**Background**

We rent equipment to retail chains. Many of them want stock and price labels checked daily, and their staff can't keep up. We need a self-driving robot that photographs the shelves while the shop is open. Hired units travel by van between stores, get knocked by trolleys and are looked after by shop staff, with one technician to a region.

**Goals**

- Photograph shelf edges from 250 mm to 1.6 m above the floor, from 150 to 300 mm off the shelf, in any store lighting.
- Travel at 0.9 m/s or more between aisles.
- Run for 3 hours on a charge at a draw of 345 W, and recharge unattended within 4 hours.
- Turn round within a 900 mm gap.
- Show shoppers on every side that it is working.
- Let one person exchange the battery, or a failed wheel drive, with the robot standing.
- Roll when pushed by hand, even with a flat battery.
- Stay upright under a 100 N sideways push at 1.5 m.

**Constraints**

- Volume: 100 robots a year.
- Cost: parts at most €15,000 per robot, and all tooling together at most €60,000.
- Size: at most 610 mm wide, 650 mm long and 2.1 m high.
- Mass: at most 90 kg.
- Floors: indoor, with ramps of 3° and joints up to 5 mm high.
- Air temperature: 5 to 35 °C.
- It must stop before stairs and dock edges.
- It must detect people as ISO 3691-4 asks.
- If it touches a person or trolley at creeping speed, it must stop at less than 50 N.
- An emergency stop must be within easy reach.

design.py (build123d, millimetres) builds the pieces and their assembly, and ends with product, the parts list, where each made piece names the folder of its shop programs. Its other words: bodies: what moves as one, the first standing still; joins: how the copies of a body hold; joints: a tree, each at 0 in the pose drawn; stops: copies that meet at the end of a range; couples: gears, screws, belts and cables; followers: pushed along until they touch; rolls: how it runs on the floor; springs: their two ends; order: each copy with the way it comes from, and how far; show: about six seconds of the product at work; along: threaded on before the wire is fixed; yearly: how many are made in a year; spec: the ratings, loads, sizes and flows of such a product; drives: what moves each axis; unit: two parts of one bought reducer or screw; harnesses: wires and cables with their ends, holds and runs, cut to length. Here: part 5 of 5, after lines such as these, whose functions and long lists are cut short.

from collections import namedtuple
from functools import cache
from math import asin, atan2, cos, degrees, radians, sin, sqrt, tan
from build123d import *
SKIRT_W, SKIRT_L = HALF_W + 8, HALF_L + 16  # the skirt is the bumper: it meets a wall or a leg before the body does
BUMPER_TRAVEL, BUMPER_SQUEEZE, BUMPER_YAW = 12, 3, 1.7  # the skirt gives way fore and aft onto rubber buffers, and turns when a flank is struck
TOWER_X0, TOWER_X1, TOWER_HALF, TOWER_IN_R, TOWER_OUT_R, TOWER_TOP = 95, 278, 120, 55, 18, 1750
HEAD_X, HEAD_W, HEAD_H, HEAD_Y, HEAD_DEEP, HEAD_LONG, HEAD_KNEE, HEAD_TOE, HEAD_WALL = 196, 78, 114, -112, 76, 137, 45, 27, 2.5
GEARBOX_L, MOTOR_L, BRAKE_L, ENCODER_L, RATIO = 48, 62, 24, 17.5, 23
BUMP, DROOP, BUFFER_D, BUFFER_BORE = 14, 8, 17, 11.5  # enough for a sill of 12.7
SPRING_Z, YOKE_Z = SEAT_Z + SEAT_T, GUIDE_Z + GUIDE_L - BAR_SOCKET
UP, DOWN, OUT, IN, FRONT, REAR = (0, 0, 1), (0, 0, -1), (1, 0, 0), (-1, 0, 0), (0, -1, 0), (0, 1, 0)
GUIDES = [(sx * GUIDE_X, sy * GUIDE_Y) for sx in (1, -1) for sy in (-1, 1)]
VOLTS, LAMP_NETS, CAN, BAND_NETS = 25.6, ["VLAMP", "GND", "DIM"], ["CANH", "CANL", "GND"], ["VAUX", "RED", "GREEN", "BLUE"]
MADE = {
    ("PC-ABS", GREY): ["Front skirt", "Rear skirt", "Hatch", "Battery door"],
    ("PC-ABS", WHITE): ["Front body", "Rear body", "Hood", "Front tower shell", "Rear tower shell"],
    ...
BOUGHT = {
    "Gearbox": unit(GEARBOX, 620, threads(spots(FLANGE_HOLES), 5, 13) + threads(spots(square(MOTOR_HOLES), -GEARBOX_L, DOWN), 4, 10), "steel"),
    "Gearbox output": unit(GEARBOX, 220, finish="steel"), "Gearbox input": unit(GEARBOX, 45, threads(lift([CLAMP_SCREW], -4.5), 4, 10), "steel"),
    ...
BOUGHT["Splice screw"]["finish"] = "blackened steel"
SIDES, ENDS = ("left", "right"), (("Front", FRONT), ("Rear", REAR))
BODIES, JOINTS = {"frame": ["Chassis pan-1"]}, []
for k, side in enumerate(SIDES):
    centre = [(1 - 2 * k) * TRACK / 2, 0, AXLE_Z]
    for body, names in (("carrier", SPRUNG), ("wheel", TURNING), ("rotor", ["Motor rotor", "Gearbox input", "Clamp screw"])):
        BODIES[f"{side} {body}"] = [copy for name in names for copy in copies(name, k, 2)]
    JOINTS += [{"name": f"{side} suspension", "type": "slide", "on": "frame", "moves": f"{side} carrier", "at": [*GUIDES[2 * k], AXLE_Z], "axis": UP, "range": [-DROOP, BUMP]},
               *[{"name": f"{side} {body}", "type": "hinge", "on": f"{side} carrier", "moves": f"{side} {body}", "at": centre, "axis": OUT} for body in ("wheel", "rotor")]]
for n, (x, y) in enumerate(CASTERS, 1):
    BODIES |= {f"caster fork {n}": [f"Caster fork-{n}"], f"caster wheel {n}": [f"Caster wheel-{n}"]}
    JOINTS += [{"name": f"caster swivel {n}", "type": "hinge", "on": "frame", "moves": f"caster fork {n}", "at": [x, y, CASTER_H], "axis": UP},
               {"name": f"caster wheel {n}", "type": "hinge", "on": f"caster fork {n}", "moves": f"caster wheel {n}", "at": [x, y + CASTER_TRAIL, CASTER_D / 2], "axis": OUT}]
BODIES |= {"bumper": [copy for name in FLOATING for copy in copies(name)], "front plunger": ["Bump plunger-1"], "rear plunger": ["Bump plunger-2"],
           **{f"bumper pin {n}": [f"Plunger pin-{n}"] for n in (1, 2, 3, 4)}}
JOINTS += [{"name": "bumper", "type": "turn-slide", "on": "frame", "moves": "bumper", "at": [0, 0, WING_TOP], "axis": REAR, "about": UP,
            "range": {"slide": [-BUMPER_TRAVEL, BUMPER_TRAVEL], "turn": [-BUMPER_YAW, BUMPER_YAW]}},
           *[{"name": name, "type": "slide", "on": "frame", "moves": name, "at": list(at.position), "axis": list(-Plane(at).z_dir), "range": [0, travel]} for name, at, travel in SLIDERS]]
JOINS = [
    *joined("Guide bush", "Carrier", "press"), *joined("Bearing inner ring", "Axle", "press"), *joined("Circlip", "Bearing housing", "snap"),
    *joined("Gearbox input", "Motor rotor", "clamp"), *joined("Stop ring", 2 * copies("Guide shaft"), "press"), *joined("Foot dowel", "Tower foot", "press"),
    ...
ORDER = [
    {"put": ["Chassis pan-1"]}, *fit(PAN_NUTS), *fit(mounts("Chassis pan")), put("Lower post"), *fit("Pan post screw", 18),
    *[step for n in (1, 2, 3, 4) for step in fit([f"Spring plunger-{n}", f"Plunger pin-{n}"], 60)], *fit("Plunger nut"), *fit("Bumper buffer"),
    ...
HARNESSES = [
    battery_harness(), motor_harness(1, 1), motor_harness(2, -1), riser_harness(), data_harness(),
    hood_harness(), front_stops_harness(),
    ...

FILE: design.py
product = {
    "name": "Shelf-scanning retail robot",
    "yearly": 100,
    "pieces": {**{name: {"folder": name.lower().replace(" ", "_"), "material": material, "finish": finish} for (material, finish), names in MADE.items() for name in names},
               **BOUGHT},
    "bodies": BODIES,
    "joins": JOINS,
    "joints": JOINTS,
    "stops": [*[{"joint": f"{side} suspension", "at": at, "between": [striker, f"Stop ring-{2 * k + n}"]}
                for k, side in enumerate(SIDES) for at, striker, n in ((BUMP, f"Spring seat-{2 * k + 1}", 5), (-DROOP, f"Guide bush-{4 * k + 2}", 1))],
              *[{"joint": "bumper.slide", "at": s * BUMPER_TRAVEL, "between": [f"Skirt lug-{n}", f"Bumper buffer-{n}"]} for s, n in ((1, 1), (-1, 3))],
              *[{"joint": "bumper.turn", "at": s * BUMPER_YAW, "between": [runner, "Chassis pan-1"]} for s, runner in ((1, "Skirt runner-1"), (-1, "Cam runner-1"))]],
    "springs": [{"copy": f"Spring-{k + 1}", "from": [f"{SIDES[k // 2]} carrier", [x, y, SPRING_Z]], "to": ["frame", [x, y, YOKE_Z]]} for k, (x, y) in enumerate(GUIDES)],
    "followers": [*[{"joint": f"{end} plunger", "between": [f"Bump plunger-{n}", f"Cam runner-{n}"], "toward": -1} for n, end in ((1, "front"), (2, "rear"))],
                  *[{"joint": f"bumper pin {n}", "between": [f"Plunger pin-{n}", f"Skirt lug-{n}"], "toward": -1} for n in (1, 2, 3, 4)]],
    "couples": [{"follows": f"{side} rotor", "drive": f"{side} wheel", "ratio": RATIO, "between": [f"Gearbox input-{n}", f"Gearbox output-{n}"], "unit": True}
                for n, side in enumerate(SIDES, 1)],
    # 0.26 N m at 3000 rpm, through 23:1 at 85%. Ramps are held to 0.8 m/s2, and a brake gives 4.3 N m at the wheel:
    # they pitch the robot with 30 and 55 N m, and the casters stay down to 80. The bumper's stroke takes a creep of 0.2 m/s;
    # any faster, the scanners' and floor cameras' fields must be free for the whole way to a stop.
    "drives": [{"joint": f"{side} wheel", "by": [f"Motor stator-{n}", f"Motor rotor-{n}"], "rated": 5, "peak": 10, "speed": 780, "brake": True}
               for n, side in enumerate(SIDES, 1)],
    # It also steers, and turns on the spot, by the difference between its wheels
    "rolls": {"along": FRONT, "wheels": [[f"{side} wheel", f"Tyre-{n}"] for n, side in enumerate(SIDES, 1)] + [[f"caster wheel {n}", f"Caster wheel-{n}"] for n in (1, 2, 3, 4)]},
    "harnesses": HARNESSES,
    "order": ORDER,
    "show": [{"light": True, "seconds": 0.4}, {"move": {"roll": 700}, "seconds": 2.6, "steady": True},
             {"move": {"roll": 640, **{f"caster swivel {n}": 180 for n in (1, 2, 3, 4)}}, "seconds": 0.7}, {"move": {"roll": 350}, "seconds": 1.2},
             {"move": {"roll": 410, **{f"caster swivel {n}": 0 for n in (1, 2, 3, 4)}}, "seconds": 0.7}, {"move": {"roll": 800}, "seconds": 1.4, "steady": True}],
    "spec": {"grams": 70000,
             "size": [SKIRT_W + TOWER_X1, None, TOWER_TOP + HEAD_H], "volts": VOLTS, "watts": 345, "run_hours": 3},
}
